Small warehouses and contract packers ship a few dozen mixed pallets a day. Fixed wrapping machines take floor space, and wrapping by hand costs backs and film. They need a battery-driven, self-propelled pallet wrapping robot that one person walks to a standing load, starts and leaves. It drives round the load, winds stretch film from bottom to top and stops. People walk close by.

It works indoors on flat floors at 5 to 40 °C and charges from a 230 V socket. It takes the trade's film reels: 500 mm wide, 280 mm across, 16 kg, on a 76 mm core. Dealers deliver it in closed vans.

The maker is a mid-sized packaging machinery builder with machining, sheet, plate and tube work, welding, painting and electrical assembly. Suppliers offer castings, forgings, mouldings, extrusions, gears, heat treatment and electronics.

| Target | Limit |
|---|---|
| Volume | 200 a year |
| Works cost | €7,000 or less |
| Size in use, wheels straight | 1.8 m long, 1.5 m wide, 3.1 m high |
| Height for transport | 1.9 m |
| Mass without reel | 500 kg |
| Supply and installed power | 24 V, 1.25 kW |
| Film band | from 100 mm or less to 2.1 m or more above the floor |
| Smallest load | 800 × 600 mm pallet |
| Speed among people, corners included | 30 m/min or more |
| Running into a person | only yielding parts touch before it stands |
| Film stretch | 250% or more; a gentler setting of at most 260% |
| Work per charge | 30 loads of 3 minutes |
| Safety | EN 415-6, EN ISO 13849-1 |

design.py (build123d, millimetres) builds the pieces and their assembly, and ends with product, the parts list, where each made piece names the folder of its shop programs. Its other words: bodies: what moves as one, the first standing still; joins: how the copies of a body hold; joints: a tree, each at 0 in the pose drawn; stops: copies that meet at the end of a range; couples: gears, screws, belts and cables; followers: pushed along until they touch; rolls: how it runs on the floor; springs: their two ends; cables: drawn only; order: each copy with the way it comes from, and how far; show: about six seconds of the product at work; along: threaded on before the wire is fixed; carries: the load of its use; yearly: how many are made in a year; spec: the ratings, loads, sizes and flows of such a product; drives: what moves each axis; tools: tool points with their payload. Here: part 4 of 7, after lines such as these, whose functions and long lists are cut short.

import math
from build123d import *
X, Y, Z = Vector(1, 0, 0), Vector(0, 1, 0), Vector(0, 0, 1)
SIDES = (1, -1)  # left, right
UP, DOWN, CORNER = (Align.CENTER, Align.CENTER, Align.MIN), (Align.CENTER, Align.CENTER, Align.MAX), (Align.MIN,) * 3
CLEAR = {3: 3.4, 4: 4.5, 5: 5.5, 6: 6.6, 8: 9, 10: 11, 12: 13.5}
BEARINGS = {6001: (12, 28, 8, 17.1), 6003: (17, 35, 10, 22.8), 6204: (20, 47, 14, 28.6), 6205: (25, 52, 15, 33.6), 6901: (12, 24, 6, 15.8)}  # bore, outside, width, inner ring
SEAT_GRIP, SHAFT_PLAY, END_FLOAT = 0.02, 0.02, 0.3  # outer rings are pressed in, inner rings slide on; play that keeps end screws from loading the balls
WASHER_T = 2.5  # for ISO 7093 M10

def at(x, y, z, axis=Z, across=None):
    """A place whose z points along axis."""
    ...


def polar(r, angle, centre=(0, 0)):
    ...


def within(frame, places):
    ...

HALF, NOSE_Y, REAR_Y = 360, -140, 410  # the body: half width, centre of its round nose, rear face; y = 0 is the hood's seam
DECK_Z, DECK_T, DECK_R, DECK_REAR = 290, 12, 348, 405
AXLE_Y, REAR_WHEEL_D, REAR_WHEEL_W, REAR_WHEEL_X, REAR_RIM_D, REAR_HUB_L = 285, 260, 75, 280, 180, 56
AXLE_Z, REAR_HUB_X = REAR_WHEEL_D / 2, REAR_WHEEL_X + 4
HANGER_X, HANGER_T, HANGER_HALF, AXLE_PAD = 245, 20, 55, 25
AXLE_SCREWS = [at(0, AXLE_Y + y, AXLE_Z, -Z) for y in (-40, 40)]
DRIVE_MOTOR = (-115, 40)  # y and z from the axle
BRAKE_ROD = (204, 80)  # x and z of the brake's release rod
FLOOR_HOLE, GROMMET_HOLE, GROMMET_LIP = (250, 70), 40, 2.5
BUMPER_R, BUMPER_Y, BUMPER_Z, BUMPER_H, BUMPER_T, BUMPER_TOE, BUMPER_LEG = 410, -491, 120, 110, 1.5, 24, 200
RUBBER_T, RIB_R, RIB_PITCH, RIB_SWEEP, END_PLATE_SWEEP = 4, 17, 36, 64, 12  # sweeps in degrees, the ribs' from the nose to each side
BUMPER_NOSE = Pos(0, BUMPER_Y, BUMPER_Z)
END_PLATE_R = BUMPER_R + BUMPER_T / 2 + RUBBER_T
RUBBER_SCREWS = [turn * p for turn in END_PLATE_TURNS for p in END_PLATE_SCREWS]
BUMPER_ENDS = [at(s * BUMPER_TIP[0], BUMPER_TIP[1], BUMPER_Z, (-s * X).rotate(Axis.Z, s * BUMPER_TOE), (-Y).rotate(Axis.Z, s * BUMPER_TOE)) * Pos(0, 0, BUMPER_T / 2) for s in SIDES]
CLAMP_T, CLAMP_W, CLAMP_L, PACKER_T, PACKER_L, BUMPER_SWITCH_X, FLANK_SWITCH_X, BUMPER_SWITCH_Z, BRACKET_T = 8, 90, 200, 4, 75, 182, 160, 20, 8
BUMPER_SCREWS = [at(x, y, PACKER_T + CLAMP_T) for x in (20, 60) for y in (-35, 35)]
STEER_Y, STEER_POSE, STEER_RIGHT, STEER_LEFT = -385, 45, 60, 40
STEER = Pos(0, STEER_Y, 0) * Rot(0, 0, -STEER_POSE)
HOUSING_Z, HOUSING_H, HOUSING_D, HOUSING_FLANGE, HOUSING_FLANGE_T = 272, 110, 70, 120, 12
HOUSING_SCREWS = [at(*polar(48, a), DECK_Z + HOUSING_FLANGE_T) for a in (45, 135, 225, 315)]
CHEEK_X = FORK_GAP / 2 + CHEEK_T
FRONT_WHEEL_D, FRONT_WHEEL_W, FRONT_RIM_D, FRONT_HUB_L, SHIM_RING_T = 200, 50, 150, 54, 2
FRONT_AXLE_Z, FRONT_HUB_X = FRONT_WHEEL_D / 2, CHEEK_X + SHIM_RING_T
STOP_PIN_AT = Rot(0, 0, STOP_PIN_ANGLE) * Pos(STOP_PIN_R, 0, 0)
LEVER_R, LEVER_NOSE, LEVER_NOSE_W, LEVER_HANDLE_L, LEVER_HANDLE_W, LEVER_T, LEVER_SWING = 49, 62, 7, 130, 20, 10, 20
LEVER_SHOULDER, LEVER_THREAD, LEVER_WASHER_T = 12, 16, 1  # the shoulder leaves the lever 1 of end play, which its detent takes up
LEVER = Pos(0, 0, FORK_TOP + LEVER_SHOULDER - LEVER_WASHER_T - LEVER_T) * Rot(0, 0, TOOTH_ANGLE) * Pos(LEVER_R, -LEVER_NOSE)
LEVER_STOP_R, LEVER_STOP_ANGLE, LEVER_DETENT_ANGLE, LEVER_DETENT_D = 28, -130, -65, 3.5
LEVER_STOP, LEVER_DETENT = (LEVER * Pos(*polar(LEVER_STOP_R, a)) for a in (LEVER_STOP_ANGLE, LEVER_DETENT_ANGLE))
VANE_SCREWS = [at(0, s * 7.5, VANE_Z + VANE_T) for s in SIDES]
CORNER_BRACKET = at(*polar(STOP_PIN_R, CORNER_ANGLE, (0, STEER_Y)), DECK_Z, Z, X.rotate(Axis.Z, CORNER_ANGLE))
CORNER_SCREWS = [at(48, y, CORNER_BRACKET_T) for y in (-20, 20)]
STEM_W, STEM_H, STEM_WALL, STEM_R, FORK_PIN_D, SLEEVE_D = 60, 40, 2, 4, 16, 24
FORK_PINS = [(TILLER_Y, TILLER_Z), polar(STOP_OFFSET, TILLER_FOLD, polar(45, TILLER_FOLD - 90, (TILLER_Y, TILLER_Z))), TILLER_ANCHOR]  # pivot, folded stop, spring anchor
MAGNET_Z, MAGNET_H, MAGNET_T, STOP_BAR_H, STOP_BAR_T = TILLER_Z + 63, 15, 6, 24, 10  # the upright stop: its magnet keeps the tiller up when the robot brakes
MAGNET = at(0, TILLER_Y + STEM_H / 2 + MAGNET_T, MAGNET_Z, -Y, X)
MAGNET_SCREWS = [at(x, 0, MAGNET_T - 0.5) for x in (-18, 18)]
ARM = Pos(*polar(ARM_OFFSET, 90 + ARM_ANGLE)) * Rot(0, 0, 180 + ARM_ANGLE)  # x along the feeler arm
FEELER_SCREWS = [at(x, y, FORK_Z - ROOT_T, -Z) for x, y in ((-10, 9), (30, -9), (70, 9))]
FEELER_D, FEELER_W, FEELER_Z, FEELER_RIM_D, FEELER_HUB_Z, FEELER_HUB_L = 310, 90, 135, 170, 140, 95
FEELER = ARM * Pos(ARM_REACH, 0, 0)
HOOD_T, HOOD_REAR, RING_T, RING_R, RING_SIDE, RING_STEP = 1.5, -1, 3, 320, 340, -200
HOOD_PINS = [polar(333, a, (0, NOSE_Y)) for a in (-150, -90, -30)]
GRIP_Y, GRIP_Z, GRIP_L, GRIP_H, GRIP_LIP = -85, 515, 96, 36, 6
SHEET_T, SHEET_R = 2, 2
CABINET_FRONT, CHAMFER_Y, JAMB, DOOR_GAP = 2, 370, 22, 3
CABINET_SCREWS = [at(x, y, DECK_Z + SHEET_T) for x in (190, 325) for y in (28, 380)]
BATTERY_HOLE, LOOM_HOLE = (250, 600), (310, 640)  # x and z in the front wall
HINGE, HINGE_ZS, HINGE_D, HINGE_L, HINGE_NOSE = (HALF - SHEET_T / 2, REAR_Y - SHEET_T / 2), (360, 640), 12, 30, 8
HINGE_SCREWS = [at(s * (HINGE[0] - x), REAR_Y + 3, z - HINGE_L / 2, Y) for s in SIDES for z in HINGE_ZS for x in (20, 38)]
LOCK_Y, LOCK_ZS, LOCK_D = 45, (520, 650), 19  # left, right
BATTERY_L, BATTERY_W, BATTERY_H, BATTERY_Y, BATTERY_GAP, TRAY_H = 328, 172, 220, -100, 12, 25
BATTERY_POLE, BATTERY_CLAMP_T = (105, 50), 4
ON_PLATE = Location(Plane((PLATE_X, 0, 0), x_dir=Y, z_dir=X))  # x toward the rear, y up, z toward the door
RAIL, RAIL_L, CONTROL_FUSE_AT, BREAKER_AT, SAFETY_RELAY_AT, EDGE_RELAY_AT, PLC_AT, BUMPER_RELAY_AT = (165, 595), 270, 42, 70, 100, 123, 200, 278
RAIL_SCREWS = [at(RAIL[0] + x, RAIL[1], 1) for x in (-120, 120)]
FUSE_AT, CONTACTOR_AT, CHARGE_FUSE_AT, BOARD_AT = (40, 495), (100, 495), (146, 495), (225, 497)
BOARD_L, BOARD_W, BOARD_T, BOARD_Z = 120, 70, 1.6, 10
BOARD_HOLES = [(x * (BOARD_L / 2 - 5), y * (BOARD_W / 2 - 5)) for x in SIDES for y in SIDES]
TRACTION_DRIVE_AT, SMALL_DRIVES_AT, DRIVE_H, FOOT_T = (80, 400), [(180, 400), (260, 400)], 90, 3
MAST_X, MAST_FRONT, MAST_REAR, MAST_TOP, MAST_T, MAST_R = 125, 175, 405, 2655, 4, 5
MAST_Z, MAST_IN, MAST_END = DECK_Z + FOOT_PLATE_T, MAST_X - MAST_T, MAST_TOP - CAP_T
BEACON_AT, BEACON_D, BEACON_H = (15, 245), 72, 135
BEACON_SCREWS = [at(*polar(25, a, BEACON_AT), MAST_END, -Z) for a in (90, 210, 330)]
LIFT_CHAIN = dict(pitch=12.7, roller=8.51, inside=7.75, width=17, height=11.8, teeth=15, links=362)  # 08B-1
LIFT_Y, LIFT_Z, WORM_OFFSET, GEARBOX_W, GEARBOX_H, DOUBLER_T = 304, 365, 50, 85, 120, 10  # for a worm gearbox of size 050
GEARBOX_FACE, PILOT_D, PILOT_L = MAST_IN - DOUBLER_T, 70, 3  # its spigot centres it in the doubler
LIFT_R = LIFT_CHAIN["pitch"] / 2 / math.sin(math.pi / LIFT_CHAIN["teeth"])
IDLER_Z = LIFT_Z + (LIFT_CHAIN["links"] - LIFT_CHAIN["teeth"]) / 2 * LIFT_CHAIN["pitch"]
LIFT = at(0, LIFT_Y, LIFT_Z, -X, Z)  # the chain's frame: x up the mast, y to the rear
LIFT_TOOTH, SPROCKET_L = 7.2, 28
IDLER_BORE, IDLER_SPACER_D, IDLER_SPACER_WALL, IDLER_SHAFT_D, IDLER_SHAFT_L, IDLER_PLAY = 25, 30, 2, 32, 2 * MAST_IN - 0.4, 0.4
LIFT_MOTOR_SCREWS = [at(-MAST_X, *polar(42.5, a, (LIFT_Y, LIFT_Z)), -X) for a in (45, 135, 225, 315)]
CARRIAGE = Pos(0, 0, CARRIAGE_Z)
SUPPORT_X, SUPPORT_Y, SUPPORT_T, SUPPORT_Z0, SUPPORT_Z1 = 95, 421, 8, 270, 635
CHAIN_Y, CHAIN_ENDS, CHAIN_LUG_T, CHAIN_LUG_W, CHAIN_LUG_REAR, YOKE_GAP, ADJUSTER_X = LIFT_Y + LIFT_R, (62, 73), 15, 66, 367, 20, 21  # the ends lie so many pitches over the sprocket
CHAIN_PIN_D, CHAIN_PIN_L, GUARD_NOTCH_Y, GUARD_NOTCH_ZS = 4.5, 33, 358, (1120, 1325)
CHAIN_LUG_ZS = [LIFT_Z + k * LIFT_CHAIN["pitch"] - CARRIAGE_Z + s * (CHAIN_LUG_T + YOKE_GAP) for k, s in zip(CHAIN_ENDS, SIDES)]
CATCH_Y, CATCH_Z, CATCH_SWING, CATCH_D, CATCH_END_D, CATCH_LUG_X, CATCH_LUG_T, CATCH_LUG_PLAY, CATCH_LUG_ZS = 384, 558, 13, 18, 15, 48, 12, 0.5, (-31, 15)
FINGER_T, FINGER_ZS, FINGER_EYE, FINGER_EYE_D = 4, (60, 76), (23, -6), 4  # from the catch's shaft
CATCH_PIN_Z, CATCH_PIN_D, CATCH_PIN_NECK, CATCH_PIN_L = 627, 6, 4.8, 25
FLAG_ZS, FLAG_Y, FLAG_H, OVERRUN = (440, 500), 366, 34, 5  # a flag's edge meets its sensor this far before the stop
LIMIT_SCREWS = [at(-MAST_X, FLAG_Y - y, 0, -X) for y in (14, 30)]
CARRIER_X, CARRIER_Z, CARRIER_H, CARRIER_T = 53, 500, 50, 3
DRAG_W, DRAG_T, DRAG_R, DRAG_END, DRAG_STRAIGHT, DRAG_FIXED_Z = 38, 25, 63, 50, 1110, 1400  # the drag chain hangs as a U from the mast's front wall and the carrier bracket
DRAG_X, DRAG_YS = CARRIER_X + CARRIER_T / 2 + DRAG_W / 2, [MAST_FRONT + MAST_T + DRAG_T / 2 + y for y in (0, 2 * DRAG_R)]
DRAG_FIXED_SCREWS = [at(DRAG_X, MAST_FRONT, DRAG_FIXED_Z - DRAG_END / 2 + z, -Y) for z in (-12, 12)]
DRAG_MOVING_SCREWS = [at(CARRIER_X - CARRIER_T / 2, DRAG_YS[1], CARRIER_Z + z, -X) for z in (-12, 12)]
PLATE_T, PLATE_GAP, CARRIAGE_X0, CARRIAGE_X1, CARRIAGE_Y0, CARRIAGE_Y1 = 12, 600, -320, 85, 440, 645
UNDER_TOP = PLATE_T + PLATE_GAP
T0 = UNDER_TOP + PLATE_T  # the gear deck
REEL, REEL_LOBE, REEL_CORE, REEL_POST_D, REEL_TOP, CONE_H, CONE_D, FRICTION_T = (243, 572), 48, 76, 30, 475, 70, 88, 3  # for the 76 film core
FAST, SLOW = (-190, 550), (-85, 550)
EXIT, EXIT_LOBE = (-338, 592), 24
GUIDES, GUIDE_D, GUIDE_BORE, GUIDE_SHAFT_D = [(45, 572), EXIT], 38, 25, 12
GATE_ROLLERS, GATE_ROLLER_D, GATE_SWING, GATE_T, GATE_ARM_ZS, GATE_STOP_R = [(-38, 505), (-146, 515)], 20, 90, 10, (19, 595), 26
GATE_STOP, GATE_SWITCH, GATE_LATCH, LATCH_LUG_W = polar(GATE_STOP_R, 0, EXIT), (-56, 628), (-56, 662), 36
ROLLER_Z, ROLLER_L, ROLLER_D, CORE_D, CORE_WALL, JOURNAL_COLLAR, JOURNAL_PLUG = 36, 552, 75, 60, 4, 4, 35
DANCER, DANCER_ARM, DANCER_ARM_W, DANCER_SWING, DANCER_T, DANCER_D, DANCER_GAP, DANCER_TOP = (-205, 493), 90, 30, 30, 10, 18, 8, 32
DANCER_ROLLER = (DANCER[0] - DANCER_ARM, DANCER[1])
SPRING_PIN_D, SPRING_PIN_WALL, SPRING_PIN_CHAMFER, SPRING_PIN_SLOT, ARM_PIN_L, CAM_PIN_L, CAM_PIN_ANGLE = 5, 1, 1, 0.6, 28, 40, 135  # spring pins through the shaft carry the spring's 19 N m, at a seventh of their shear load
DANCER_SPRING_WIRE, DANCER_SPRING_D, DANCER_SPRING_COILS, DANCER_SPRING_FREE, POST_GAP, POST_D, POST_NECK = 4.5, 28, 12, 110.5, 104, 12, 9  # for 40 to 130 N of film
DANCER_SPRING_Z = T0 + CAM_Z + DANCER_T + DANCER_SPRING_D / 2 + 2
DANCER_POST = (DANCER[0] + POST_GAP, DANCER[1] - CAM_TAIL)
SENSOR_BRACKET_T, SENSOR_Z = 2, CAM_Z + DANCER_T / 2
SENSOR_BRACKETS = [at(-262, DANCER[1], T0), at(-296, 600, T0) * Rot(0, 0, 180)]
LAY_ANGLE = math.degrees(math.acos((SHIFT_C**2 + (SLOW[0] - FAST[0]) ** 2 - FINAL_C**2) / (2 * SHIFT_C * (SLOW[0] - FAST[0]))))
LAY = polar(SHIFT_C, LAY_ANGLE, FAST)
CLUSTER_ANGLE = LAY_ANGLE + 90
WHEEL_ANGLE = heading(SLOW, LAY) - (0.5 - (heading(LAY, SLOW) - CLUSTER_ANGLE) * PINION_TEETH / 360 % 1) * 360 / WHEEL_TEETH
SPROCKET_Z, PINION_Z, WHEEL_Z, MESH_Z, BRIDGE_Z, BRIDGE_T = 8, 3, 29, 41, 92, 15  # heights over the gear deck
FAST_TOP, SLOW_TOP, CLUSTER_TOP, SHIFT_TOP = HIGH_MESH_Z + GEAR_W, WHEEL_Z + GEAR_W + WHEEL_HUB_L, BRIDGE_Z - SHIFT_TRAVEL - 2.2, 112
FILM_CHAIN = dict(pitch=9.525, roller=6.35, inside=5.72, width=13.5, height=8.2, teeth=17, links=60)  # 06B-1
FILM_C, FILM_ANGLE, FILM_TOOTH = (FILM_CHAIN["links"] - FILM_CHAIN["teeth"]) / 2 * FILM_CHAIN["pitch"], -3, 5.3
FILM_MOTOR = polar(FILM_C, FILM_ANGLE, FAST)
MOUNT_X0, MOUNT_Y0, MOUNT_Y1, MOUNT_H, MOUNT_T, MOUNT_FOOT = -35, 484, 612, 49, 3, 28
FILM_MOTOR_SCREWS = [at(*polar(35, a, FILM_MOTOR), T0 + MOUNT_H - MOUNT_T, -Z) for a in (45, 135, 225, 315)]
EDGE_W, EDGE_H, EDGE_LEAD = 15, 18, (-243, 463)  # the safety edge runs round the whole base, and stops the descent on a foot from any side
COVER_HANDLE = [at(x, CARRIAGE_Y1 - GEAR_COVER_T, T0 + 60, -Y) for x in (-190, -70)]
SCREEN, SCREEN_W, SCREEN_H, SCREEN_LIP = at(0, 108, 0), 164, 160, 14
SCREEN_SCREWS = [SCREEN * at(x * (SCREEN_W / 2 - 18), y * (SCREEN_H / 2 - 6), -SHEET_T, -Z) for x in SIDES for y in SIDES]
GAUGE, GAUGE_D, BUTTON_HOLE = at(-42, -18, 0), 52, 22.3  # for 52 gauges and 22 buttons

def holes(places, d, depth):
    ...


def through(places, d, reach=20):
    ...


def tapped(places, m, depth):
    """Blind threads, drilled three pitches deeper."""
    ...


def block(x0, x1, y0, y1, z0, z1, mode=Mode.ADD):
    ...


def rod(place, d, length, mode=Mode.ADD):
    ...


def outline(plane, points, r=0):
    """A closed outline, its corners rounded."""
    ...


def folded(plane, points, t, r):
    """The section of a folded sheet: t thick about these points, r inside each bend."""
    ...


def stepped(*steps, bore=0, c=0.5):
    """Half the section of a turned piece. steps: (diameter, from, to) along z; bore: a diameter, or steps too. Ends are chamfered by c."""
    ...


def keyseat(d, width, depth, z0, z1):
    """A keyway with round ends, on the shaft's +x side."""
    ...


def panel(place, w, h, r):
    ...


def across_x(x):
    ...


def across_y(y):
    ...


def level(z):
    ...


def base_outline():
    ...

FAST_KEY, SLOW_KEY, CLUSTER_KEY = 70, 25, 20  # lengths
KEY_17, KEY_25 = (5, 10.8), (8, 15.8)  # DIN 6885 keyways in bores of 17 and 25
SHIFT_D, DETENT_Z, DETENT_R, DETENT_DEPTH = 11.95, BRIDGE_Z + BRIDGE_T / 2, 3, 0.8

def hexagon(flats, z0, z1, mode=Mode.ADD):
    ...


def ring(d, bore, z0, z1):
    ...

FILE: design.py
def star_knob(d, hub, m, stud):
    with BuildPart() as knob:
        rod(Pos(0, 0, 0.3 * d), d, 0.3 * d)
        through([at(*polar(0.56 * d, 360 * k / 7), 0.45 * d) for k in range(7)], 0.25 * d)
        rod(Pos(), hub, 0.3 * d)
        rod(Pos(0, 0, -stud), m, stud)
    return knob.part


def make_wing_screw():
    with BuildPart() as screw:
        revolve(stepped((5, -10, 0), (9, 0, 6), c=0), Axis.Z)
        extrude(outline(across_y(1), [(-4, 2), (4, 2), (13, 8), (10, 13), (0, 5.5), (-10, 13), (-13, 8)]), amount=2)
    return screw.part


def shoulder_screw(shoulder, thread_l):
    with BuildPart() as screw:
        revolve(stepped((10, -shoulder - thread_l, -shoulder), (11.96, -shoulder, 0), (18, 0, 3)), Axis.Z)
        hexagon(5, -2, 3, Mode.SUBTRACT)
    return screw.part


def make_catch_spring_pin():
    hook = SUPPORT_Y + SUPPORT_T - CATCH_Y - FINGER_EYE[0]
    with BuildPart() as pin:
        revolve(stepped((CATCH_PIN_D, 0, hook - 0.8), (CATCH_PIN_NECK, hook - 0.8, hook + 0.8), (CATCH_PIN_D, hook + 0.8, CATCH_PIN_L)), Axis.Z)
    return pin.part


def spring_pin(length):
    with BuildPart() as pin:
        with Locations((0, 0, -length / 2)):
            Cylinder(SPRING_PIN_D / 2, length)
            chamfer(pin.edges().filter_by(GeomType.CIRCLE), SPRING_PIN_CHAMFER, 0.5 * SPRING_PIN_WALL)
            Cylinder(SPRING_PIN_D / 2 - SPRING_PIN_WALL, length, mode=Mode.SUBTRACT)
        with Locations((0, -SPRING_PIN_D / 2, -length / 2)):
            Box(SPRING_PIN_SLOT, SPRING_PIN_D, length, mode=Mode.SUBTRACT)
    return pin.part


def make_standoff():
    with BuildPart() as standoff:
        hexagon(5.5, 0, BOARD_Z)
        rod(Pos(0, 0, -6), 3, 6)
        holes([Pos(0, 0, BOARD_Z)], 3, 7)
    return standoff.part


def grommet(t):
    with BuildPart() as part:
        with Locations((0, 0, GROMMET_LIP / 2), (0, 0, -t - GROMMET_LIP / 2)):
            Cylinder(GROMMET_HOLE / 2 + 2.5, GROMMET_LIP)
        fillet(part.edges().filter_by(GeomType.CIRCLE), 0.4 * GROMMET_LIP)
        rod(Pos(0, 0, -t), GROMMET_HOLE, t)
        through([Pos()], GROMMET_HOLE - 8)
    return part.part


RING_TERMINAL_HOLE = 6.4  # hole in the ring
RING_TERMINAL_B = 12  # ring's outer diameter
RING_TERMINAL_T = 0.8  # ring thickness
RING_TERMINAL_F = 11  # from the stud's axis to the sleeve
RING_TERMINAL_H = 10.5  # sleeve length
RING_TERMINAL_BARREL = 4.0  # barrel's outer diameter; its bore is BARREL - 2 T
RING_TERMINAL_BARRELL = 4.8  # barrel length
RING_TERMINAL_SLEEVE = 4.9  # sleeve diameter before crimping


def make_ring_terminal_terminal():
    with BuildPart() as terminal:
        with BuildSketch():
            Circle(RING_TERMINAL_B / 2)
            with Locations((RING_TERMINAL_F / 2 - 0.1, 0)):
                Rectangle(RING_TERMINAL_F - 0.2, 0.85 * RING_TERMINAL_BARREL)  # the neck, which runs into the barrel
            Circle(RING_TERMINAL_HOLE / 2, mode=Mode.SUBTRACT)
        extrude(amount=RING_TERMINAL_T)
        with BuildSketch(Plane.YZ.offset(RING_TERMINAL_F - 0.8)):
            with Locations((0, RING_TERMINAL_BARREL / 2)):
                Circle(RING_TERMINAL_BARREL / 2)
                Circle(RING_TERMINAL_BARREL / 2 - RING_TERMINAL_T, mode=Mode.SUBTRACT)
        extrude(amount=RING_TERMINAL_BARRELL)
    return terminal.part


def make_ring_terminal_sleeve():
    with BuildPart() as sleeve:
        with BuildSketch(Plane.YZ.offset(RING_TERMINAL_F)):
            with Locations((0, RING_TERMINAL_BARREL / 2)):
                Circle(RING_TERMINAL_SLEEVE / 2)
                Circle(RING_TERMINAL_BARREL / 2 + 0.03, mode=Mode.SUBTRACT)
        extrude(amount=RING_TERMINAL_H)
        fillet(sleeve.edges().filter_by(GeomType.CIRCLE).group_by(Axis.X)[-1].sort_by(SortBy.RADIUS)[-1], 0.2)
    return sleeve.part


def make_cable_gland():
    with BuildPart() as gland:
        revolve(stepped((12, -MOUNT_T - 4, 0), (14, 0, 18), c=1), Axis.Z)
        hexagon(15, 0, 4)
        through([Pos()], 6.6)
    return gland.part


def tube_plug(w, h, wall, r):
    with BuildPart() as plug:
        extrude(panel(Plane.XY, w, h, r), amount=4)
        extrude(panel(Plane.XY, w - 2 * wall, h - 2 * wall, r - wall), amount=-12)
        extrude(panel(Plane.XY, w - 2 * wall - 4, h - 2 * wall - 4, 1), amount=-12, mode=Mode.SUBTRACT)
    return plug.part


# ================================================================ bought units
def make_tiller_magnet():
    with BuildPart() as magnet:
        Box(STEM_W, MAGNET_H, MAGNET_T, align=UP)
        through(MAGNET_SCREWS, CLEAR[4])
        with Locations(*MAGNET_SCREWS):
            Cone(2, 4.48, 2.48, align=DOWN, mode=Mode.SUBTRACT)
            Cylinder(4.48, 1, align=UP, mode=Mode.SUBTRACT)
    return magnet.part

def make_transaxle():
    y, z = DRIVE_MOTOR
    with BuildPart() as case:
        rod(at(-REAR_WHEEL_X + 6, 0, 0, X), 48, 2 * REAR_WHEEL_X - 12)  # axle tubes
        rod(at(-70, 0, 0, X), 150, 90)  # differential
        rod(at(-50, y / 2, z / 2, X), 124, 70)  # reduction gears
        rod(at(-40, y, z, X), 112, 60)
        rod(at(20, y, z, X), 102, 165)  # motor
        rod(at(185, y, z, X), 88, 42)  # brake
        rod_x, rod_z, rear = BRAKE_ROD[0], BRAKE_ROD[1] - AXLE_Z, DECK_REAR - AXLE_Y
        block(rod_x - 5, rod_x + 5, y - 6, y + 6, rod_z - 6, z - 40)  # its release lever, and the pull rod that reaches the rear face
        rod(at(rod_x, y, rod_z, Y), 8, rear + 12 - y)
        rod(at(rod_x, rear + 12, rod_z, Y), 30, 8)
        block(120, 170, y - 62, y - 45, z - 15, z + 15)  # terminals
        for s in SIDES:
            block(s * (HANGER_X - 13), s * (HANGER_X + 13), -HANGER_HALF, HANGER_HALF, 0, AXLE_PAD)
            through([at(s * HANGER_X, p.position.Y - AXLE_Y, 0) for p in AXLE_SCREWS], CLEAR[10], AXLE_PAD)
            rod(at(s * 30, 0, 0, s * X), 30.1, REAR_WHEEL_X, Mode.SUBTRACT)
    return case.part


def make_half_shaft():
    with BuildPart() as shaft:
        revolve(stepped((30, 30.05 - REAR_HUB_X, 0), (25, 0, REAR_HUB_L - 0.2)), Axis.Z)
        keyseat(25, 8, 4, 8, 48)
        tapped([at(0, 0, REAR_HUB_L - 0.2)], 10, 26)
    return shaft.part


def tyre(d, rim, z0, z1, r):
    with BuildPart() as part:
        with BuildSketch(Plane.XZ) as section:
            add(outline(Plane.XY, [(rim / 2, z0), (d / 2, z0), (d / 2, z1), (rim / 2, z1)]))
            fillet(section.vertices().group_by(Axis.X)[-1], r)
        revolve(axis=Axis.Z)
    return part.part


def make_rear_tyre():
    return tyre(REAR_WHEEL_D, REAR_RIM_D, -4, REAR_WHEEL_W - 4, 16)


def make_rear_wheel_centre():
    r, outer = REAR_RIM_D / 2, REAR_WHEEL_W - 4
    with BuildPart() as centre:
        revolve(outline(Plane.XZ, [(12.5, 0), (28, 0), (28, 26), (r - 9, 26), (r - 7, -4), (r, -4), (r, outer), (r - 9, outer), (r - 13, 36), (28, 36), (28, REAR_HUB_L), (12.5, REAR_HUB_L)]), Axis.Z)
        for k in range(5):
            extrude(outline(Plane.XZ.rotated((0, 0, 72 * k + 36)), [(26, 30), (r - 5, 30), (r - 5, outer - 5), (26, REAR_HUB_L - 1)]), amount=8, both=True)
        block(0, KEY_25[1], -4, 4, 0, REAR_HUB_L, Mode.SUBTRACT)
    return centre.part


def make_front_tyre():
    return tyre(FRONT_WHEEL_D, FRONT_RIM_D, 2, 2 + FRONT_WHEEL_W, 12)


def idle_wheel_centre(rim, hub_l, z0, z1, web, wall):
    """A dished centre with two seats for 6204 bearings."""
    r, (_, seat, width, _) = rim / 2, BEARINGS[6204]
    bore = (seat - SEAT_GRIP) / 2
    hub = [(bore, hub_l), (bore, hub_l - width), (bore - 2, hub_l - width), (bore - 2, width), (bore, width), (bore, 0)]
    with BuildPart() as centre:
        revolve(outline(Plane.XZ, [*hub, (29, 0), (29, web - wall), (r - 3 * wall, web - wall), (r - wall, z0), (r, z0), (r, z1), (r - wall, z1), (r - 3 * wall, web + wall), (29, web + wall), (29, hub_l)]), Axis.Z)
    return centre.part


def make_front_wheel_centre():
    r, outer = FRONT_RIM_D / 2, 2 + FRONT_WHEEL_W
    with BuildPart() as centre:
        add(idle_wheel_centre(FRONT_RIM_D, FRONT_HUB_L, 2, outer, 38, 5))
        for k in range(6):
            extrude(outline(Plane.XZ.rotated((0, 0, 60 * k)), [(27, 40), (r - 6, 40), (r - 6, outer - 3), (27, outer - 1)]), amount=3, both=True)
    return centre.part


FEELER_FACES = (FEELER_Z - FEELER_HUB_Z, FEELER_Z + FEELER_W - FEELER_HUB_Z)


def make_feeler_rim():
    with BuildPart() as rim:
        add(idle_wheel_centre(FEELER_RIM_D, FEELER_HUB_L, FEELER_FACES[0] + 6, FEELER_FACES[1] - 6, 50, 2))
        through([Pos(*polar(54, 90 * k), 50) for k in range(4)], 24)
    return rim.part


def make_feeler_tyre():
    (low, high), r, rim = FEELER_FACES, FEELER_D / 2, FEELER_RIM_D / 2
    with BuildPart() as part:
        with BuildSketch(Plane.XZ) as section:
            add(outline(Plane.XY, [(rim, low + 6), (rim + 25, low), (r, low), (r, high), (rim + 25, high), (rim, high - 6)]))
            fillet(section.vertices().group_by(Axis.X)[-1], 18)
            with Locations(*[(r, (low + high) / 2 + z) for z in (-20, 0, 20)]):
                Rectangle(6, 4, mode=Mode.SUBTRACT)  # tread grooves
        revolve(axis=Axis.Z)
    return part.part


def make_bumper_rubber():
    inner, half = BUMPER_R + BUMPER_T / 2, RIB_SWEEP + END_PLATE_SWEEP
    with BuildPart() as rubber:
        revolve(outline(Plane.XZ.rotated((0, 0, -90 - half)), [(inner, -BUMPER_H / 2), (END_PLATE_R, -BUMPER_H / 2), (END_PLATE_R, BUMPER_H / 2), (inner, BUMPER_H / 2)]), Axis.Z, 2 * half)
        with BuildSketch(Plane.XZ.rotated((0, 0, -90 - RIB_SWEEP))):
            with Locations(*[(END_PLATE_R, k * RIB_PITCH) for k in (-1, 0, 1)]):
                Circle(RIB_R)
            with Locations((END_PLATE_R - 1, 0)):
                Rectangle(40, 2 * BUMPER_H, align=(Align.MAX, Align.CENTER), mode=Mode.SUBTRACT)
        revolve(axis=Axis.Z, revolution_arc=2 * RIB_SWEEP)
        through(RUBBER_SCREWS, CLEAR[6])
    return rubber.part


def make_bumper_switch():
    with BuildPart() as switch:
        revolve(stepped((8, -BUMPER_SWITCH_Z, -17), (12, -17, 0), c=0), Axis.Z)  # threaded nose, and the plunger, held in 1.8 past its switching point
        extrude(panel(Plane.XY, 18, 49, 2), amount=24)
    return switch.part


def make_flank_switch():
    with BuildPart() as switch:
        revolve(stepped((8, -BUMPER_SWITCH_Z, -17), (12, -17, 18), (6, 18, 24), c=0), Axis.Z)  # its plunger just touches the strip
    return switch.part


def barrel_sensor(d, nose, tail):
    with BuildPart() as sensor:
        revolve(stepped((d, -nose, tail), (d / 2, tail, tail + 6), c=0), Axis.Z)
        hexagon(d + 5, 0, 4)
    return sensor.part


def make_limit_sensor():
    with BuildPart() as sensor:
        block(-MAST_IN, 18 - MAST_IN, FLAG_Y - 38, FLAG_Y - 2, -9, 9)
        holes(LIMIT_SCREWS, 4, 16)
    return sensor.part


def chain_pins(chain, phase):
    """Where the pins lie: sprocket 1 at the origin, sprocket 2 on +x."""
    p, n = chain["pitch"], chain["teeth"]
    r, run = p / 2 / math.sin(math.pi / n), (chain["links"] - n) / 2
    for s in (k + phase for k in range(chain["links"])):
        if s < run:
            yield s * p, r
        elif s < run + n / 2:
            yield polar(r, 90 - (s - run) * 360 / n, (run * p, 0))
        elif s < 2 * run + n / 2:
            yield (2 * run + n / 2 - s) * p, -r
        else:
            yield polar(r, 270 - (s - 2 * run - n / 2) * 360 / n)


def chain_phase(chain, gap):
    """For a tooth gap of sprocket 1 at this angle: the chain's phase, and the angle of a gap of sprocket 2."""
    step = 360 / chain["teeth"]
    phase = (90 - gap) / step % 1
    return phase, 90 - (phase - (chain["links"] - chain["teeth"]) / 2) % 1 * step


def roller_chain(chain, gap):
    p, n, inside = chain["pitch"], chain["teeth"], chain["inside"]
    d, c = p / math.sin(math.pi / n), (chain["links"] - n) / 2 * p
    with BuildPart() as loop:
        with BuildSketch(level(inside / 2), level(-chain["width"] / 2)):
            with Locations((c / 2, 0)):
                SlotCenterToCenter(c, d + chain["height"])
                SlotCenterToCenter(c, d - chain["height"], mode=Mode.SUBTRACT)
        extrude(amount=(chain["width"] - inside) / 2)
        with Locations(*chain_pins(chain, chain_phase(chain, gap)[0])):
            Cylinder(chain["roller"] / 2, inside)
    return loop.part


def make_lift_chain():
    with BuildPart() as chain:
        add(roller_chain(LIFT_CHAIN, 90))
        through([Pos(k * LIFT_CHAIN["pitch"], LIFT_R) for k in CHAIN_ENDS], CHAIN_PIN_D)
    return chain.part


def make_chain_pin():
    with BuildPart() as pin:
        revolve(stepped((CHAIN_PIN_D - 0.05, -CHAIN_PIN_L / 2, CHAIN_PIN_L / 2)), Axis.Z)
    return pin.part


def make_film_chain():
    return roller_chain(FILM_CHAIN, LAY_ANGLE - FILM_ANGLE)


def sprocket(chain, tooth, hub, z0, z1, bore, key=None):
    """Teeth centred on z = 0, a gap on +x."""
    n, seat = chain["teeth"], 0.51 * chain["roller"]
    r = chain["pitch"] / 2 / math.sin(math.pi / n)
    with BuildPart() as wheel:
        with BuildSketch(level(-tooth / 2)):
            Circle(r + 0.3 * chain["roller"])
            with PolarLocations(r, n):
                Circle(seat, mode=Mode.SUBTRACT)
                Polygon((-0.4 * seat, -0.9 * seat), (seat, -1.45 * seat), (seat, 1.45 * seat), (-0.4 * seat, 0.9 * seat), align=None, mode=Mode.SUBTRACT)
        extrude(amount=tooth)
        rod(Pos(0, 0, z0), hub, z1 - z0)
        rod(Pos(0, 0, z0), bore, z1 - z0, Mode.SUBTRACT)
        if key:
            block(0, key[1], -key[0] / 2, key[0] / 2, z0, z1, Mode.SUBTRACT)
            holes([at(0, hub / 2, 15, Y)], 6, hub / 2)
    return wheel.part


LIFT_HUB, FILM_HUB = 45, 40


def make_lift_sprocket():
    return sprocket(LIFT_CHAIN, LIFT_TOOTH, LIFT_HUB, -LIFT_TOOTH / 2, SPROCKET_L - LIFT_TOOTH / 2, 20, (6, 12.8))


def make_idler_sprocket():
    return sprocket(LIFT_CHAIN, LIFT_TOOTH, LIFT_HUB, -LIFT_TOOTH / 2, SPROCKET_L - LIFT_TOOTH / 2, IDLER_BORE + 3)


def make_idler_bush():
    return ring(IDLER_BORE + 3.06, IDLER_BORE + 0.02, -2, 23)


def make_film_sprocket():
    return sprocket(FILM_CHAIN, FILM_TOOTH, FILM_HUB, -FILM_TOOTH / 2, SPROCKET_L - FILM_TOOTH / 2, 17, KEY_17)


def make_lift_gear_motor():
    near, mid, half = GEARBOX_FACE - GEARBOX_W, GEARBOX_FACE - GEARBOX_W / 2, GEARBOX_H / 2
    with BuildPart() as unit:
        extrude(panel(level(near), GEARBOX_H, GEARBOX_H, 16), amount=GEARBOX_W)
        rod(at(-half, -WORM_OFFSET, mid, X), 68, GEARBOX_H + 10)  # worm
        extrude(panel(at(half + 8, -WORM_OFFSET, mid, X, Z), 84, 84, 8), amount=12)
        rod(at(half + 20, -WORM_OFFSET, mid, X), 80, 195)  # motor
        rod(Pos(0, 0, GEARBOX_FACE), PILOT_D, PILOT_L)
        rod(Pos(0, 0, near), 25.1, GEARBOX_W - 6, Mode.SUBTRACT)
        holes(within(LIFT.inverse(), LIFT_MOTOR_SCREWS), 8, 28)
    return unit.part


def make_lift_motor_shaft():
    with BuildPart() as shaft:
        shoulder = SPROCKET_L - LIFT_TOOTH / 2
        revolve(stepped((20, -LIFT_TOOTH / 2 - 1, shoulder), (25, shoulder, GEARBOX_FACE - 6.05)), Axis.Z)
        keyseat(20, 6, 3.5, 0, 20)
    return shaft.part


def make_safety_edge():
    with BuildPart() as edge:
        with BuildSketch():
            add(base_outline())
            offset(amount=-EDGE_W, mode=Mode.SUBTRACT)
        extrude(amount=-EDGE_H)
        fillet(edge.edges().group_by(Axis.Z)[0], 5)
    return edge.part


def make_drag_chain_fixed_end():
    with BuildPart() as end:
        extrude(panel(Pos(DRAG_X, DRAG_YS[0], DRAG_FIXED_Z - DRAG_END), DRAG_W, DRAG_T, 0), amount=DRAG_END)
        holes(DRAG_FIXED_SCREWS, 5, 14)
    return end.part


def make_drag_chain_moving_end():
    with BuildPart() as end:
        extrude(panel(Pos(DRAG_X, DRAG_YS[1], CARRIER_Z - DRAG_END / 2), DRAG_W, DRAG_T, 0), amount=DRAG_END)
        holes(DRAG_MOVING_SCREWS, 5, 14)
    return end.part


def buffer(d, high, m, stud_l):
    with BuildPart() as part:
        revolve(stepped((m, -stud_l, 0), (d, 0, high)), Axis.Z)
    return part.part


def make_film_gear_motor():
    with BuildPart() as unit:
        revolve(stepped((50, -MOUNT_T, 0), (82, 0, 75), (78, 75, 215), (60, 215, 225), bore=[(20.1, -MOUNT_T, 40), (0, 40, 225)], c=0), Axis.Z)
        holes([Pos(-FILM_MOTOR[0], -FILM_MOTOR[1], -T0 - MOUNT_H) * p for p in FILM_MOTOR_SCREWS], 6, 18)
    return unit.part


def make_film_motor_shaft():
    with BuildPart() as shaft:
        revolve(stepped((17, SPROCKET_Z, SPROCKET_Z + SPROCKET_L), (20, SPROCKET_Z + SPROCKET_L, MOUNT_H + 39.95)), Axis.Z)
        keyseat(17, 5, 3, SPROCKET_Z + 1.5, SPROCKET_Z + 1.5 + SLOW_KEY)
    return shaft.part


BALL_PLUNGER_D = 8  # thread, M
BALL_PLUNGER_L = 18  # body length, without the nose
BALL_PLUNGER_NOSE = 4.5  # ball diameter
BALL_PLUNGER_S = 1.5  # stroke; the nose stands out as far
BALL_PLUNGER_SLOT = 0  # screwdriver slot's width; 0 with a hexagon socket
BALL_PLUNGER_HEX = 4  # hexagon socket across flats; 0 with a slot
BALL_PLUNGER_DEEP = 3.2  # depth of the slot or socket


def make_ball_plunger_body():
    r = BALL_PLUNGER_NOSE / 2
    lip = 0.12 * r
    mouth = math.sqrt(r * r - max(0, r - BALL_PLUNGER_S - lip) ** 2) + 0.02
    with BuildPart() as body:
        with Locations((0, 0, -BALL_PLUNGER_L / 2)):
            Cylinder(BALL_PLUNGER_D / 2, BALL_PLUNGER_L)
        chamfer(body.edges().filter_by(GeomType.CIRCLE), 0.08 * BALL_PLUNGER_D)
        with Locations((0, 0, -lip / 2)):
            Cylinder(mouth, lip, mode=Mode.SUBTRACT)  # rolled in, keeps the ball
        with Locations((0, 0, -lip - 0.3 * BALL_PLUNGER_L)):
            Cylinder(r + 0.05, 0.6 * BALL_PLUNGER_L, mode=Mode.SUBTRACT)  # room for the spring
        if BALL_PLUNGER_SLOT:
            with Locations((0, 0, BALL_PLUNGER_DEEP / 2 - BALL_PLUNGER_L)):
                Box(2 * BALL_PLUNGER_D, BALL_PLUNGER_SLOT, BALL_PLUNGER_DEEP, mode=Mode.SUBTRACT)
        else:
            with BuildSketch(Plane.XY.offset(-BALL_PLUNGER_L)):
                RegularPolygon(BALL_PLUNGER_HEX / 2, 6, major_radius=False)
            extrude(amount=BALL_PLUNGER_DEEP, mode=Mode.SUBTRACT)
    return body.part


def make_ball_plunger_ball():
    with BuildPart() as ball:
        with Locations((0, 0, BALL_PLUNGER_S - BALL_PLUNGER_NOSE / 2)):
            Sphere(BALL_PLUNGER_NOSE / 2)
    return ball.part


INDEX_PLUNGER_D = 16  # body's thread
INDEX_PLUNGER_PITCH = 1.5  # thread pitch, fine
INDEX_PLUNGER_PIN = 10  # pin diameter, hardened, -0.02 to -0.05
INDEX_PLUNGER_TRAVEL = 8  # the pin stands out by, and draws back by
INDEX_PLUNGER_THREAD = 26  # thread length under the hexagon
INDEX_PLUNGER_AF = 19  # hexagon across flats
INDEX_PLUNGER_HEX = 8  # hexagon height
INDEX_PLUNGER_KNOB = 31  # knob diameter
INDEX_PLUNGER_KNOBH = 29  # knob height


def make_index_plunger_body():
    with BuildPart() as body:
        Cylinder(INDEX_PLUNGER_D / 2, INDEX_PLUNGER_THREAD, align=DOWN)
        chamfer(body.edges().group_by(Axis.Z)[0], 0.6 * INDEX_PLUNGER_PITCH)
        hexagon(INDEX_PLUNGER_AF, 0, INDEX_PLUNGER_HEX)
        Cylinder(INDEX_PLUNGER_PIN / 2 + 0.03, 4 * INDEX_PLUNGER_THREAD, mode=Mode.SUBTRACT)
    return body.part


def make_index_plunger_plunger():
    low, r = INDEX_PLUNGER_HEX + 0.3, INDEX_PLUNGER_KNOB / 2  # the knob's underside
    with BuildPart() as plunger:
        rod(Pos(0, 0, -INDEX_PLUNGER_THREAD - INDEX_PLUNGER_TRAVEL), INDEX_PLUNGER_PIN, INDEX_PLUNGER_THREAD + INDEX_PLUNGER_TRAVEL + low + 1)
        chamfer(plunger.edges().group_by(Axis.Z)[0], 0.08 * INDEX_PLUNGER_PIN)
        with BuildSketch(Plane.XZ):
            with BuildLine():
                neck = Spline((0.62 * r, low), (0.94 * r, low + 0.55 * INDEX_PLUNGER_KNOBH), tangents=((-0.1, 1), (1, 0.9)))
                rim = ThreePointArc(neck @ 1, (r, low + 0.65 * INDEX_PLUNGER_KNOBH), (0.93 * r, low + 0.76 * INDEX_PLUNGER_KNOBH))
                crown = Spline(rim @ 1, (0, low + INDEX_PLUNGER_KNOBH), tangents=((-0.6, 0.5), (-1, 0)))
                Polyline(crown @ 1, (0, low), neck @ 0)
            make_face()
        revolve(axis=Axis.Z)
    return plunger.part


def make_gate_magnet():
    with BuildPart() as magnet:
        revolve(stepped((10, 0, GATE_T)), Axis.Z)
    return magnet.part


def make_pull_knob():
    with BuildPart() as knob:
        revolve(stepped((6, -6, 0), (14, 0, 10), c=0), Axis.Z)
        with Locations((0, 0, 22)):
            Sphere(16)
    return knob.part


def make_bow_handle():
    (x0, x1), out = (p.position.X for p in COVER_HANDLE), 36
    with BuildPart() as handle:
        extrude(folded(level(-7), [(x0, 0), (x0, out), (x1, out), (x1, 0)], 12, 8), amount=14)
        holes([at(x, 0, 0, -Y) for x in (x0, x1)], 6, 12)
    return handle.part


def make_socket():
    with BuildPart() as socket:
        revolve(stepped((20, -MOUNT_T - 8, 0), (28, 0, 3), (22, 3, 14), c=0), Axis.Z)
    return socket.part


def make_plug():
    with BuildPart() as plug:
        revolve(stepped((27, 4, 22), (24, 22, 44), (18, 44, 52), bore=[(22, 4, 14), (0, 14, 52)], c=0), Axis.Z)
    return plug.part


def make_battery():
    with BuildPart() as battery:
        extrude(panel(Plane.XY, BATTERY_L, BATTERY_W, 6), amount=BATTERY_H)
        for s in SIDES:
            rod(Pos(s * BATTERY_POLE[0], BATTERY_POLE[1], BATTERY_H), 18, 14)
    return battery.part


def make_din_rail():
    with BuildPart() as rail:
        half = [(12.5, 1), (12.5, 7.5), (17.5, 7.5), (17.5, 6.5), (13.5, 6.5), (13.5, 0)]  # EN 60715, 35 x 7.5
        extrude(outline(across_x(-RAIL_L / 2), half + [(-y, z) for y, z in half[::-1]]), amount=RAIL_L)
        through([Pos(-RAIL[0], -RAIL[1], 0) * p for p in RAIL_SCREWS], CLEAR[4])
    return rail.part


def rail_unit(w, h, deep):
    with BuildPart() as unit:
        block(-w / 2, w / 2, -h / 2, h / 2, 3, 48)
        block(-w / 2, w / 2, -22, 22, 48, deep)
        block(-w / 2 + 6, w / 2 - 6, -6, 6, deep, deep + 8)  # toggle or display
        block(-w / 2, w / 2, -16.7, 16.7, 3, 7.5, Mode.SUBTRACT)
        block(-w / 2, w / 2, -17.5, 17.5, 6.5, 7.5, Mode.SUBTRACT)  # it clips behind the rail's lips
    return unit.part


def footed_unit(w, h, deep, foot, screws, m=4):
    """A housing on a foot plate."""
    with BuildPart() as unit:
        extrude(panel(Plane.XY, *foot, 3), amount=FOOT_T)
        extrude(panel(level(FOOT_T), w, h, 3), amount=deep)
        through([at(*p, 0) for p in screws], CLEAR[m], 5)
    return unit.part


IEC_INLET_W = 31  # overall width
IEC_INLET_H = 36  # overall height
IEC_INLET_CORE = 31  # width of the flange without its screw lugs
IEC_INLET_T = 3  # flange thickness
IEC_INLET_CUT_W = 27.5  # cut-out width
IEC_INLET_CUT_H = 32  # cut-out height
IEC_INLET_CUT_R = 2  # largest corner radius of the cut-out
IEC_INLET_SCREWS = []  # screws from the middle, along x; none if it snaps in
IEC_INLET_SCREW = 3.4  # screw hole, countersunk for M3
IEC_INLET_CLIPS = [-1, 1]  # sides with a snap, -1 and 1; none if it is screwed
IEC_INLET_PANEL = 2  # panel thickness (snap-in: exact, screwed: the most)
IEC_INLET_INLET_Y = 5  # middle of the inlet above the middle of the cut-out
IEC_INLET_FUSE_Y = [-10.2]  # middle of the fuse drawer; none without a fuse
IEC_INLET_BEHIND = 24  # depth of the body behind the panel's outside
IEC_INLET_TAB = 6.3  # tab width, 0.8 thick
IEC_INLET_TAB_L = 8  # tab length


def make_iec_inlet_inlet():
    floor = IEC_INLET_T - 16.5  # the pins stand on it
    with BuildPart() as inlet:
        with BuildSketch():
            RectangleRounded(IEC_INLET_CORE, IEC_INLET_H, 2)
            for x in IEC_INLET_SCREWS:
                with Locations((x, 0)):
                    Circle(IEC_INLET_W / 2 - abs(x))
            make_hull()
        extrude(amount=IEC_INLET_T)
        with BuildSketch():
            RectangleRounded(IEC_INLET_CUT_W - 0.4, IEC_INLET_CUT_H - 0.4, IEC_INLET_CUT_R + 0.3)
        extrude(amount=-IEC_INLET_BEHIND)
        with BuildSketch(Plane.XY.offset(IEC_INLET_T)):
            with Locations((0, IEC_INLET_INLET_Y)):
                Polygon((-12.3, -8.3), (12.3, -8.3), (12.3, 3.3), (7.3, 8.3), (-7.3, 8.3), (-12.3, 3.3), align=None)
        extrude(amount=-16.5, mode=Mode.SUBTRACT)
        with Locations((-7, IEC_INLET_INLET_Y - 2, floor - 0.5), (7, IEC_INLET_INLET_Y - 2, floor - 0.5), (0, IEC_INLET_INLET_Y + 2, floor - 0.5)):
            Box(2, 4, 15.5, align=(Align.CENTER, Align.CENTER, Align.MIN))
        with Locations((-7, IEC_INLET_INLET_Y - 2, -IEC_INLET_BEHIND), (7, IEC_INLET_INLET_Y - 2, -IEC_INLET_BEHIND), (0, IEC_INLET_INLET_Y + 2, -IEC_INLET_BEHIND)):
            Box(0.8, IEC_INLET_TAB, 2 * IEC_INLET_TAB_L)
        for x in IEC_INLET_SCREWS:
            with Locations((x, 0, IEC_INLET_T)):
                CounterSinkHole(IEC_INLET_SCREW / 2, 3.2)
        for side in IEC_INLET_CLIPS:  # snaps that spring out behind the panel
            with BuildSketch(Plane.XZ):
                Polygon((side * (IEC_INLET_CUT_W / 2 - 0.5), -IEC_INLET_PANEL - 0.1), (side * (IEC_INLET_CUT_W / 2 + 1), -IEC_INLET_PANEL - 0.1), (side * (IEC_INLET_CUT_W / 2 - 0.5), -IEC_INLET_PANEL - 7), align=None)
            extrude(amount=4, both=True)
        for y in IEC_INLET_FUSE_Y:
            with BuildSketch(Plane.XY.offset(IEC_INLET_T)):
                with Locations((0, y)):
                    Rectangle(24, 8)
                    Rectangle(23, 7, mode=Mode.SUBTRACT)
                with Locations((0, y + 3)):
                    Rectangle(7, 2)  # notch to pull the drawer out
            extrude(amount=-1.5, mode=Mode.SUBTRACT)
    return inlet.part


def make_grip():
    with BuildPart() as grip:
        extrude(panel(Plane.XY, GRIP_L + 2 * GRIP_LIP, GRIP_H + 2 * GRIP_LIP, 6), amount=2.5)
        extrude(panel(Plane.XY, GRIP_L, GRIP_H, 4), amount=-18)
        block(-30, 30, -GRIP_H / 2 - 0.5, GRIP_H / 2 + 0.5, -5, -HOOD_T)  # snap ribs
        extrude(panel(level(-16), GRIP_L - 4, GRIP_H - 4, 3), amount=20, mode=Mode.SUBTRACT)
    return grip.part


def hinge_leaf(s):
    with BuildPart() as leaf:
        revolve(stepped((HINGE_D, -HINGE_L, 0), (6, 0, 18)), Axis.Z)
        block(0, -s * 47, SHEET_T / 2, SHEET_T / 2 + 3, -HINGE_L + 1, -1)
        through([Pos(-HINGE[0] * s, -HINGE[1], -HINGE_ZS[0]) * p for p in HINGE_SCREWS], CLEAR[5], 5)
    return leaf.part


def make_hinge_socket_half():
    with BuildPart() as half:
        revolve(stepped((HINGE_D, 0, HINGE_L), bore=[(6.1, 0, 20), (0, 20, HINGE_L)], c=0), Axis.Z)
        block(4, HINGE_NOSE, -1.5, 1.5, 1, HINGE_L - 1)
    return half.part


def make_lock_barrel():
    with BuildPart() as barrel:
        revolve(stepped((LOCK_D, -16, 0), (23, 0, 3), bore=12.1, c=0), Axis.Z)
    return barrel.part


def make_lock_cam():
    with BuildPart() as cam:
        rod(Pos(0, 0, -17), 12, 20)
        extrude(folded(across_y(8), [(-8, -17.05), (18, -17.05), (18, -2 * SHEET_T - 1.25), (35, -2 * SHEET_T - 1.25)], 2, 1), amount=16)
        block(-3.5, 3.5, -1, 1, -4, 4, Mode.SUBTRACT)
    return cam.part


def make_beacon_base():
    with BuildPart() as base:
        rod(Pos(), BEACON_D, 22)
        holes([Pos(-BEACON_AT[0], -BEACON_AT[1], -MAST_TOP) * p for p in BEACON_SCREWS], 4, 14)
    return base.part


def make_beacon_lens():
    return ring(BEACON_D - 2, BEACON_D - 8, 22, 76)


def make_beacon_sounder():
    with BuildPart() as sounder:
        rod(Pos(0, 0, 76), BEACON_D, BEACON_H - 76)
        fillet(sounder.edges().sort_by(Axis.Z)[-1], 10)
    return sounder.part


def make_screen():
    with BuildPart() as screen:
        extrude(panel(Plane.XY, SCREEN_W, SCREEN_H, 6), amount=8)
        extrude(panel(Plane.XY, SCREEN_W - 2 * SCREEN_LIP - 1, SCREEN_H - 2 * SCREEN_LIP - 1, 3), amount=-38)
        extrude(panel(level(6), 132, 100, 1), amount=2, mode=Mode.SUBTRACT)
        holes(within(SCREEN.inverse(), SCREEN_SCREWS), 4, 9)
    return screen.part


def make_screen_glass():
    with BuildPart() as glass:
        extrude(panel(level(6), 132, 100, 1), amount=1.5)
    return glass.part


def make_gauge():
    with BuildPart() as gauge:
        revolve(stepped((GAUGE_D, -42, 0), (60, 0, 6), c=1), Axis.Z)
        holes([Pos(0, 0, 6)], 48, 2)
        block(-14, 14, -5, 5, 4, 5)  # bar display
    return gauge.part


def make_button():
    with BuildPart() as button:
        revolve(stepped((22, -18, 0), (29.5, 0, 9), (22.5, 9, 11), c=1), Axis.Z)
    return button.part


def make_stop_head():
    with BuildPart() as head:
        revolve(stepped((22, -19, 0), (29.5, 0, 11), (18, 11, 20), (40, 20, 38), c=0), Axis.Z)
        fillet(head.edges().sort_by(Axis.Z)[-1], 9)
    return head.part


def make_contact_block():
    with BuildPart() as contacts:
        rod(Pos(0, 0, -14), 28, 14 - SHEET_T)  # fixing ring
        extrude(panel(level(-50), 30, 38, 2), amount=36)
        holes([Pos()], 22, 20)
    return contacts.part


def make_tiller_button():
    with BuildPart() as button:
        revolve(stepped((20, -18, 0), (24, 0, 3), (16, 3, 6), c=0), Axis.Z)
        block(-10.5, 10.5, -2, 2, -6, -STEM_WALL)  # snap arms
    return button.part


# ================================================================ where the copies lie
def on_carriage(places):
    return within(CARRIAGE, places)


def on_deck(point, z=0, angle=0):
    """A place on the carriage's gear deck."""
    return CARRIAGE * Pos(*point, T0 + z) * Rot(0, 0, angle)


def above(places, z):
    return [p * Pos(0, 0, z) for p in places]


def under(places, z):
    """Turned over, this far under each place."""
    return [p * at(0, 0, -z, -Z) for p in places]


HOME = Location()
REAR_HUBS = [at(s * REAR_HUB_X, AXLE_Y, AXLE_Z, s * X, Y) for s in SIDES]
FRONT_HUBS = [STEER * at(s * FRONT_HUB_X, 0, FRONT_AXLE_Z, s * X) for s in SIDES]
FEELER_HUB = STEER * FEELER * Pos(0, 0, FEELER_HUB_Z)
HOUSING = Pos(0, STEER_Y, HOUSING_Z)
LEVER_HEAD = STEER * LEVER * Pos(0, 0, LEVER_T + LEVER_WASHER_T)
BALL_SINK = (BALL_PLUNGER_NOSE - math.sqrt(BALL_PLUNGER_NOSE**2 - LEVER_DETENT_D**2)) / 2
LEVER_PLUNGER = STEER * LEVER_DETENT * Pos(0, 0, BALL_SINK - BALL_PLUNGER_S)
BUMPER_SWITCHES = [end * at(BUMPER_SWITCH_X, 0, BUMPER_SWITCH_Z) for end in BUMPER_ENDS]
FLANK_SWITCHES = [end * at(FLANK_SWITCH_X, 0, BUMPER_SWITCH_Z) for end in BUMPER_ENDS]
LOCKS = [at(s * HALF, LOCK_Y, z, s * X, -Y) for s, z in zip(SIDES, LOCK_ZS)]
HINGES = [(s, Pos(s * HINGE[0], HINGE[1], z)) for s in SIDES for z in HINGE_ZS]
IDLER = LIFT * Pos(IDLER_Z - LIFT_Z, 0, 0)
LIFT_SPROCKET = LIFT * Rot(0, 0, 90)
CHAIN_LUGS = [CARRIAGE * Pos(0, 0, z) * Rot(0, a, 0) for z, a in zip(CHAIN_LUG_ZS, (180, 0))]  # z points along the chain's pull
YOKES = above(CHAIN_LUGS, CHAIN_LUG_T + YOKE_GAP)
ROLLERS = [CARRIAGE * Pos(*p, ROLLER_Z) * Rot(0, 0, a) for p, a in ((FAST, LAY_ANGLE), (SLOW, WHEEL_ANGLE))]
IDLERS = [CARRIAGE * Pos(*p, ROLLER_Z) for p in (*GUIDES, DANCER_ROLLER)]
GATE_BUSHES = [CARRIAGE * at(*EXIT, z, -Z) for z in GATE_ARM_ZS]
LATCH = CARRIAGE * at(*GATE_LATCH, UNDER_TOP - 0.5 - INDEX_PLUNGER_THREAD, -Z)
EXIT_SPACERS = under(IDLERS[1:2], 0) + above(IDLERS[1:2], ROLLER_L) + on_carriage([at(*EXIT, PLATE_T), at(*EXIT, UNDER_TOP, -Z)])
FAST_SHAFT, SLOW_SHAFT, CLUSTER = on_deck(FAST, 0, LAY_ANGLE), on_deck(SLOW, 0, WHEEL_ANGLE), on_deck(LAY, 0, CLUSTER_ANGLE)
FILM_SHAFT = on_deck(FILM_MOTOR, 0, chain_phase(FILM_CHAIN, LAY_ANGLE - FILM_ANGLE)[1] + FILM_ANGLE)
FILM_SPROCKETS = above([FAST_SHAFT, FILM_SHAFT], SPROCKET_Z + FILM_TOOTH / 2)
SENSORS = [CARRIAGE * b * at(-SENSOR_BRACKET_T, 0, SENSOR_Z, -X) for b in SENSOR_BRACKETS]
DANCER_SPRING = CARRIAGE * at(DANCER[0] - (POST_NECK + DANCER_SPRING_WIRE) / 2, DANCER_POST[1], DANCER_SPRING_Z, X, Y)

PLUNGER = on_deck(LAY) * at(0, DETENT_DEPTH - SHIFT_D / 2 - BALL_PLUNGER_S, DETENT_Z, Y)
REEL_HEAD = CARRIAGE * Pos(*REEL, REEL_TOP - 11.5)
WHEEL_WASHERS = above(REAR_HUBS, REAR_HUB_L) + above(FRONT_HUBS, FRONT_HUB_L + END_FLOAT) + under([FEELER_HUB], END_FLOAT) + above([HOUSING], HOUSING_H + END_FLOAT)
SHAFT_WASHERS = [FAST_SHAFT * Pos(0, 0, FAST_TOP), SLOW_SHAFT * Pos(0, 0, SLOW_TOP), REEL_HEAD]
STANDOFFS = [ON_PLATE * Pos(BOARD_AT[0] + x, BOARD_AT[1] + y, 0) for x, y in BOARD_HOLES]
GROMMETS = [at(s * BATTERY_HOLE[0], CABINET_FRONT, BATTERY_HOLE[1], -Y) for s in SIDES] + [at(s * FLOOR_HOLE[0], FLOOR_HOLE[1], DECK_Z + SHEET_T) for s in SIDES] + [at(LOOM_HOLE[0], CABINET_FRONT, LOOM_HOLE[1], -Y)]
BEARING_SEATS = {
    "Steering bearing": (6205, [HOUSING, HOUSING * Pos(0, 0, HOUSING_H - 15)]),
    "Wheel bearing": (6204, [hub * Pos(0, 0, z) for hub, long in ((FRONT_HUBS[0], FRONT_HUB_L), (FRONT_HUBS[1], FRONT_HUB_L), (FEELER_HUB, FEELER_HUB_L)) for z in (0, long - 14)]),
    "Roller bearing": (6003, [CARRIAGE * Pos(*p, z) for p in (FAST, SLOW) for z in (PLATE_T - 10, UNDER_TOP)]),
    "Guide bearing": (6001, [roller * Pos(0, 0, z) for roller in IDLERS for z in (0, ROLLER_L - 8)]),
    "Gate bearing": (6901, [CARRIAGE * Pos(*p, z + GATE_T - 6) for p in GATE_ROLLERS for z in GATE_ARM_ZS]),
}
FASTENERS = {
    "Axle screw": ("ISO4762 M10x40", [Pos(s * HANGER_X, 0, 0) * p for s in SIDES for p in AXLE_SCREWS]),
    "End screw": ("ISO4017 M10x20", above(WHEEL_WASHERS, WASHER_T)),
    "Bumper screw": ("ISO4762 M6x20", [end * p for end in BUMPER_ENDS for p in BUMPER_SCREWS]),
    "Rubber screw": ("ISO7380 M6x16", within(BUMPER_NOSE, RUBBER_SCREWS)),
    "Rubber nut": ("ISO7040 M6", under(within(BUMPER_NOSE, RUBBER_SCREWS), 2 + RUBBER_T + BUMPER_T + 0.03)),
    "Housing screw": ("ISO4762 M8x25", within(Pos(0, STEER_Y, 0), HOUSING_SCREWS)),
    "Lever stop": ("ISO2338 10x20", [STEER * LEVER_STOP * Pos(0, 0, -11)]),
    "Vane screw": ("ISO10642 M4x12", within(STEER * STOP_PIN_AT, VANE_SCREWS)),
    "Hood pin": ("ISO2338 10x20", [at(*p, DECK_Z - 10) for p in HOOD_PINS]),
    "Corner bracket screw": ("ISO4762 M5x10", within(CORNER_BRACKET, CORNER_SCREWS)),
    "Fork screw": ("ISO7380 M8x20", [STEER * at(s * CHEEK_X, *p, s * X) for p in FORK_PINS for s in SIDES]),
    "Magnet screw": ("ISO10642 M4x12", within(STEER * MAGNET, MAGNET_SCREWS)),
    "Feeler screw": ("ISO4762 M8x30", within(STEER * ARM, FEELER_SCREWS)),
    "Cabinet screw": ("ISO4762 M6x12", [at(s * p.position.X, p.position.Y, p.position.Z) for s in SIDES for p in CABINET_SCREWS]),
    "Hinge screw": ("ISO7380 M5x8", HINGE_SCREWS),
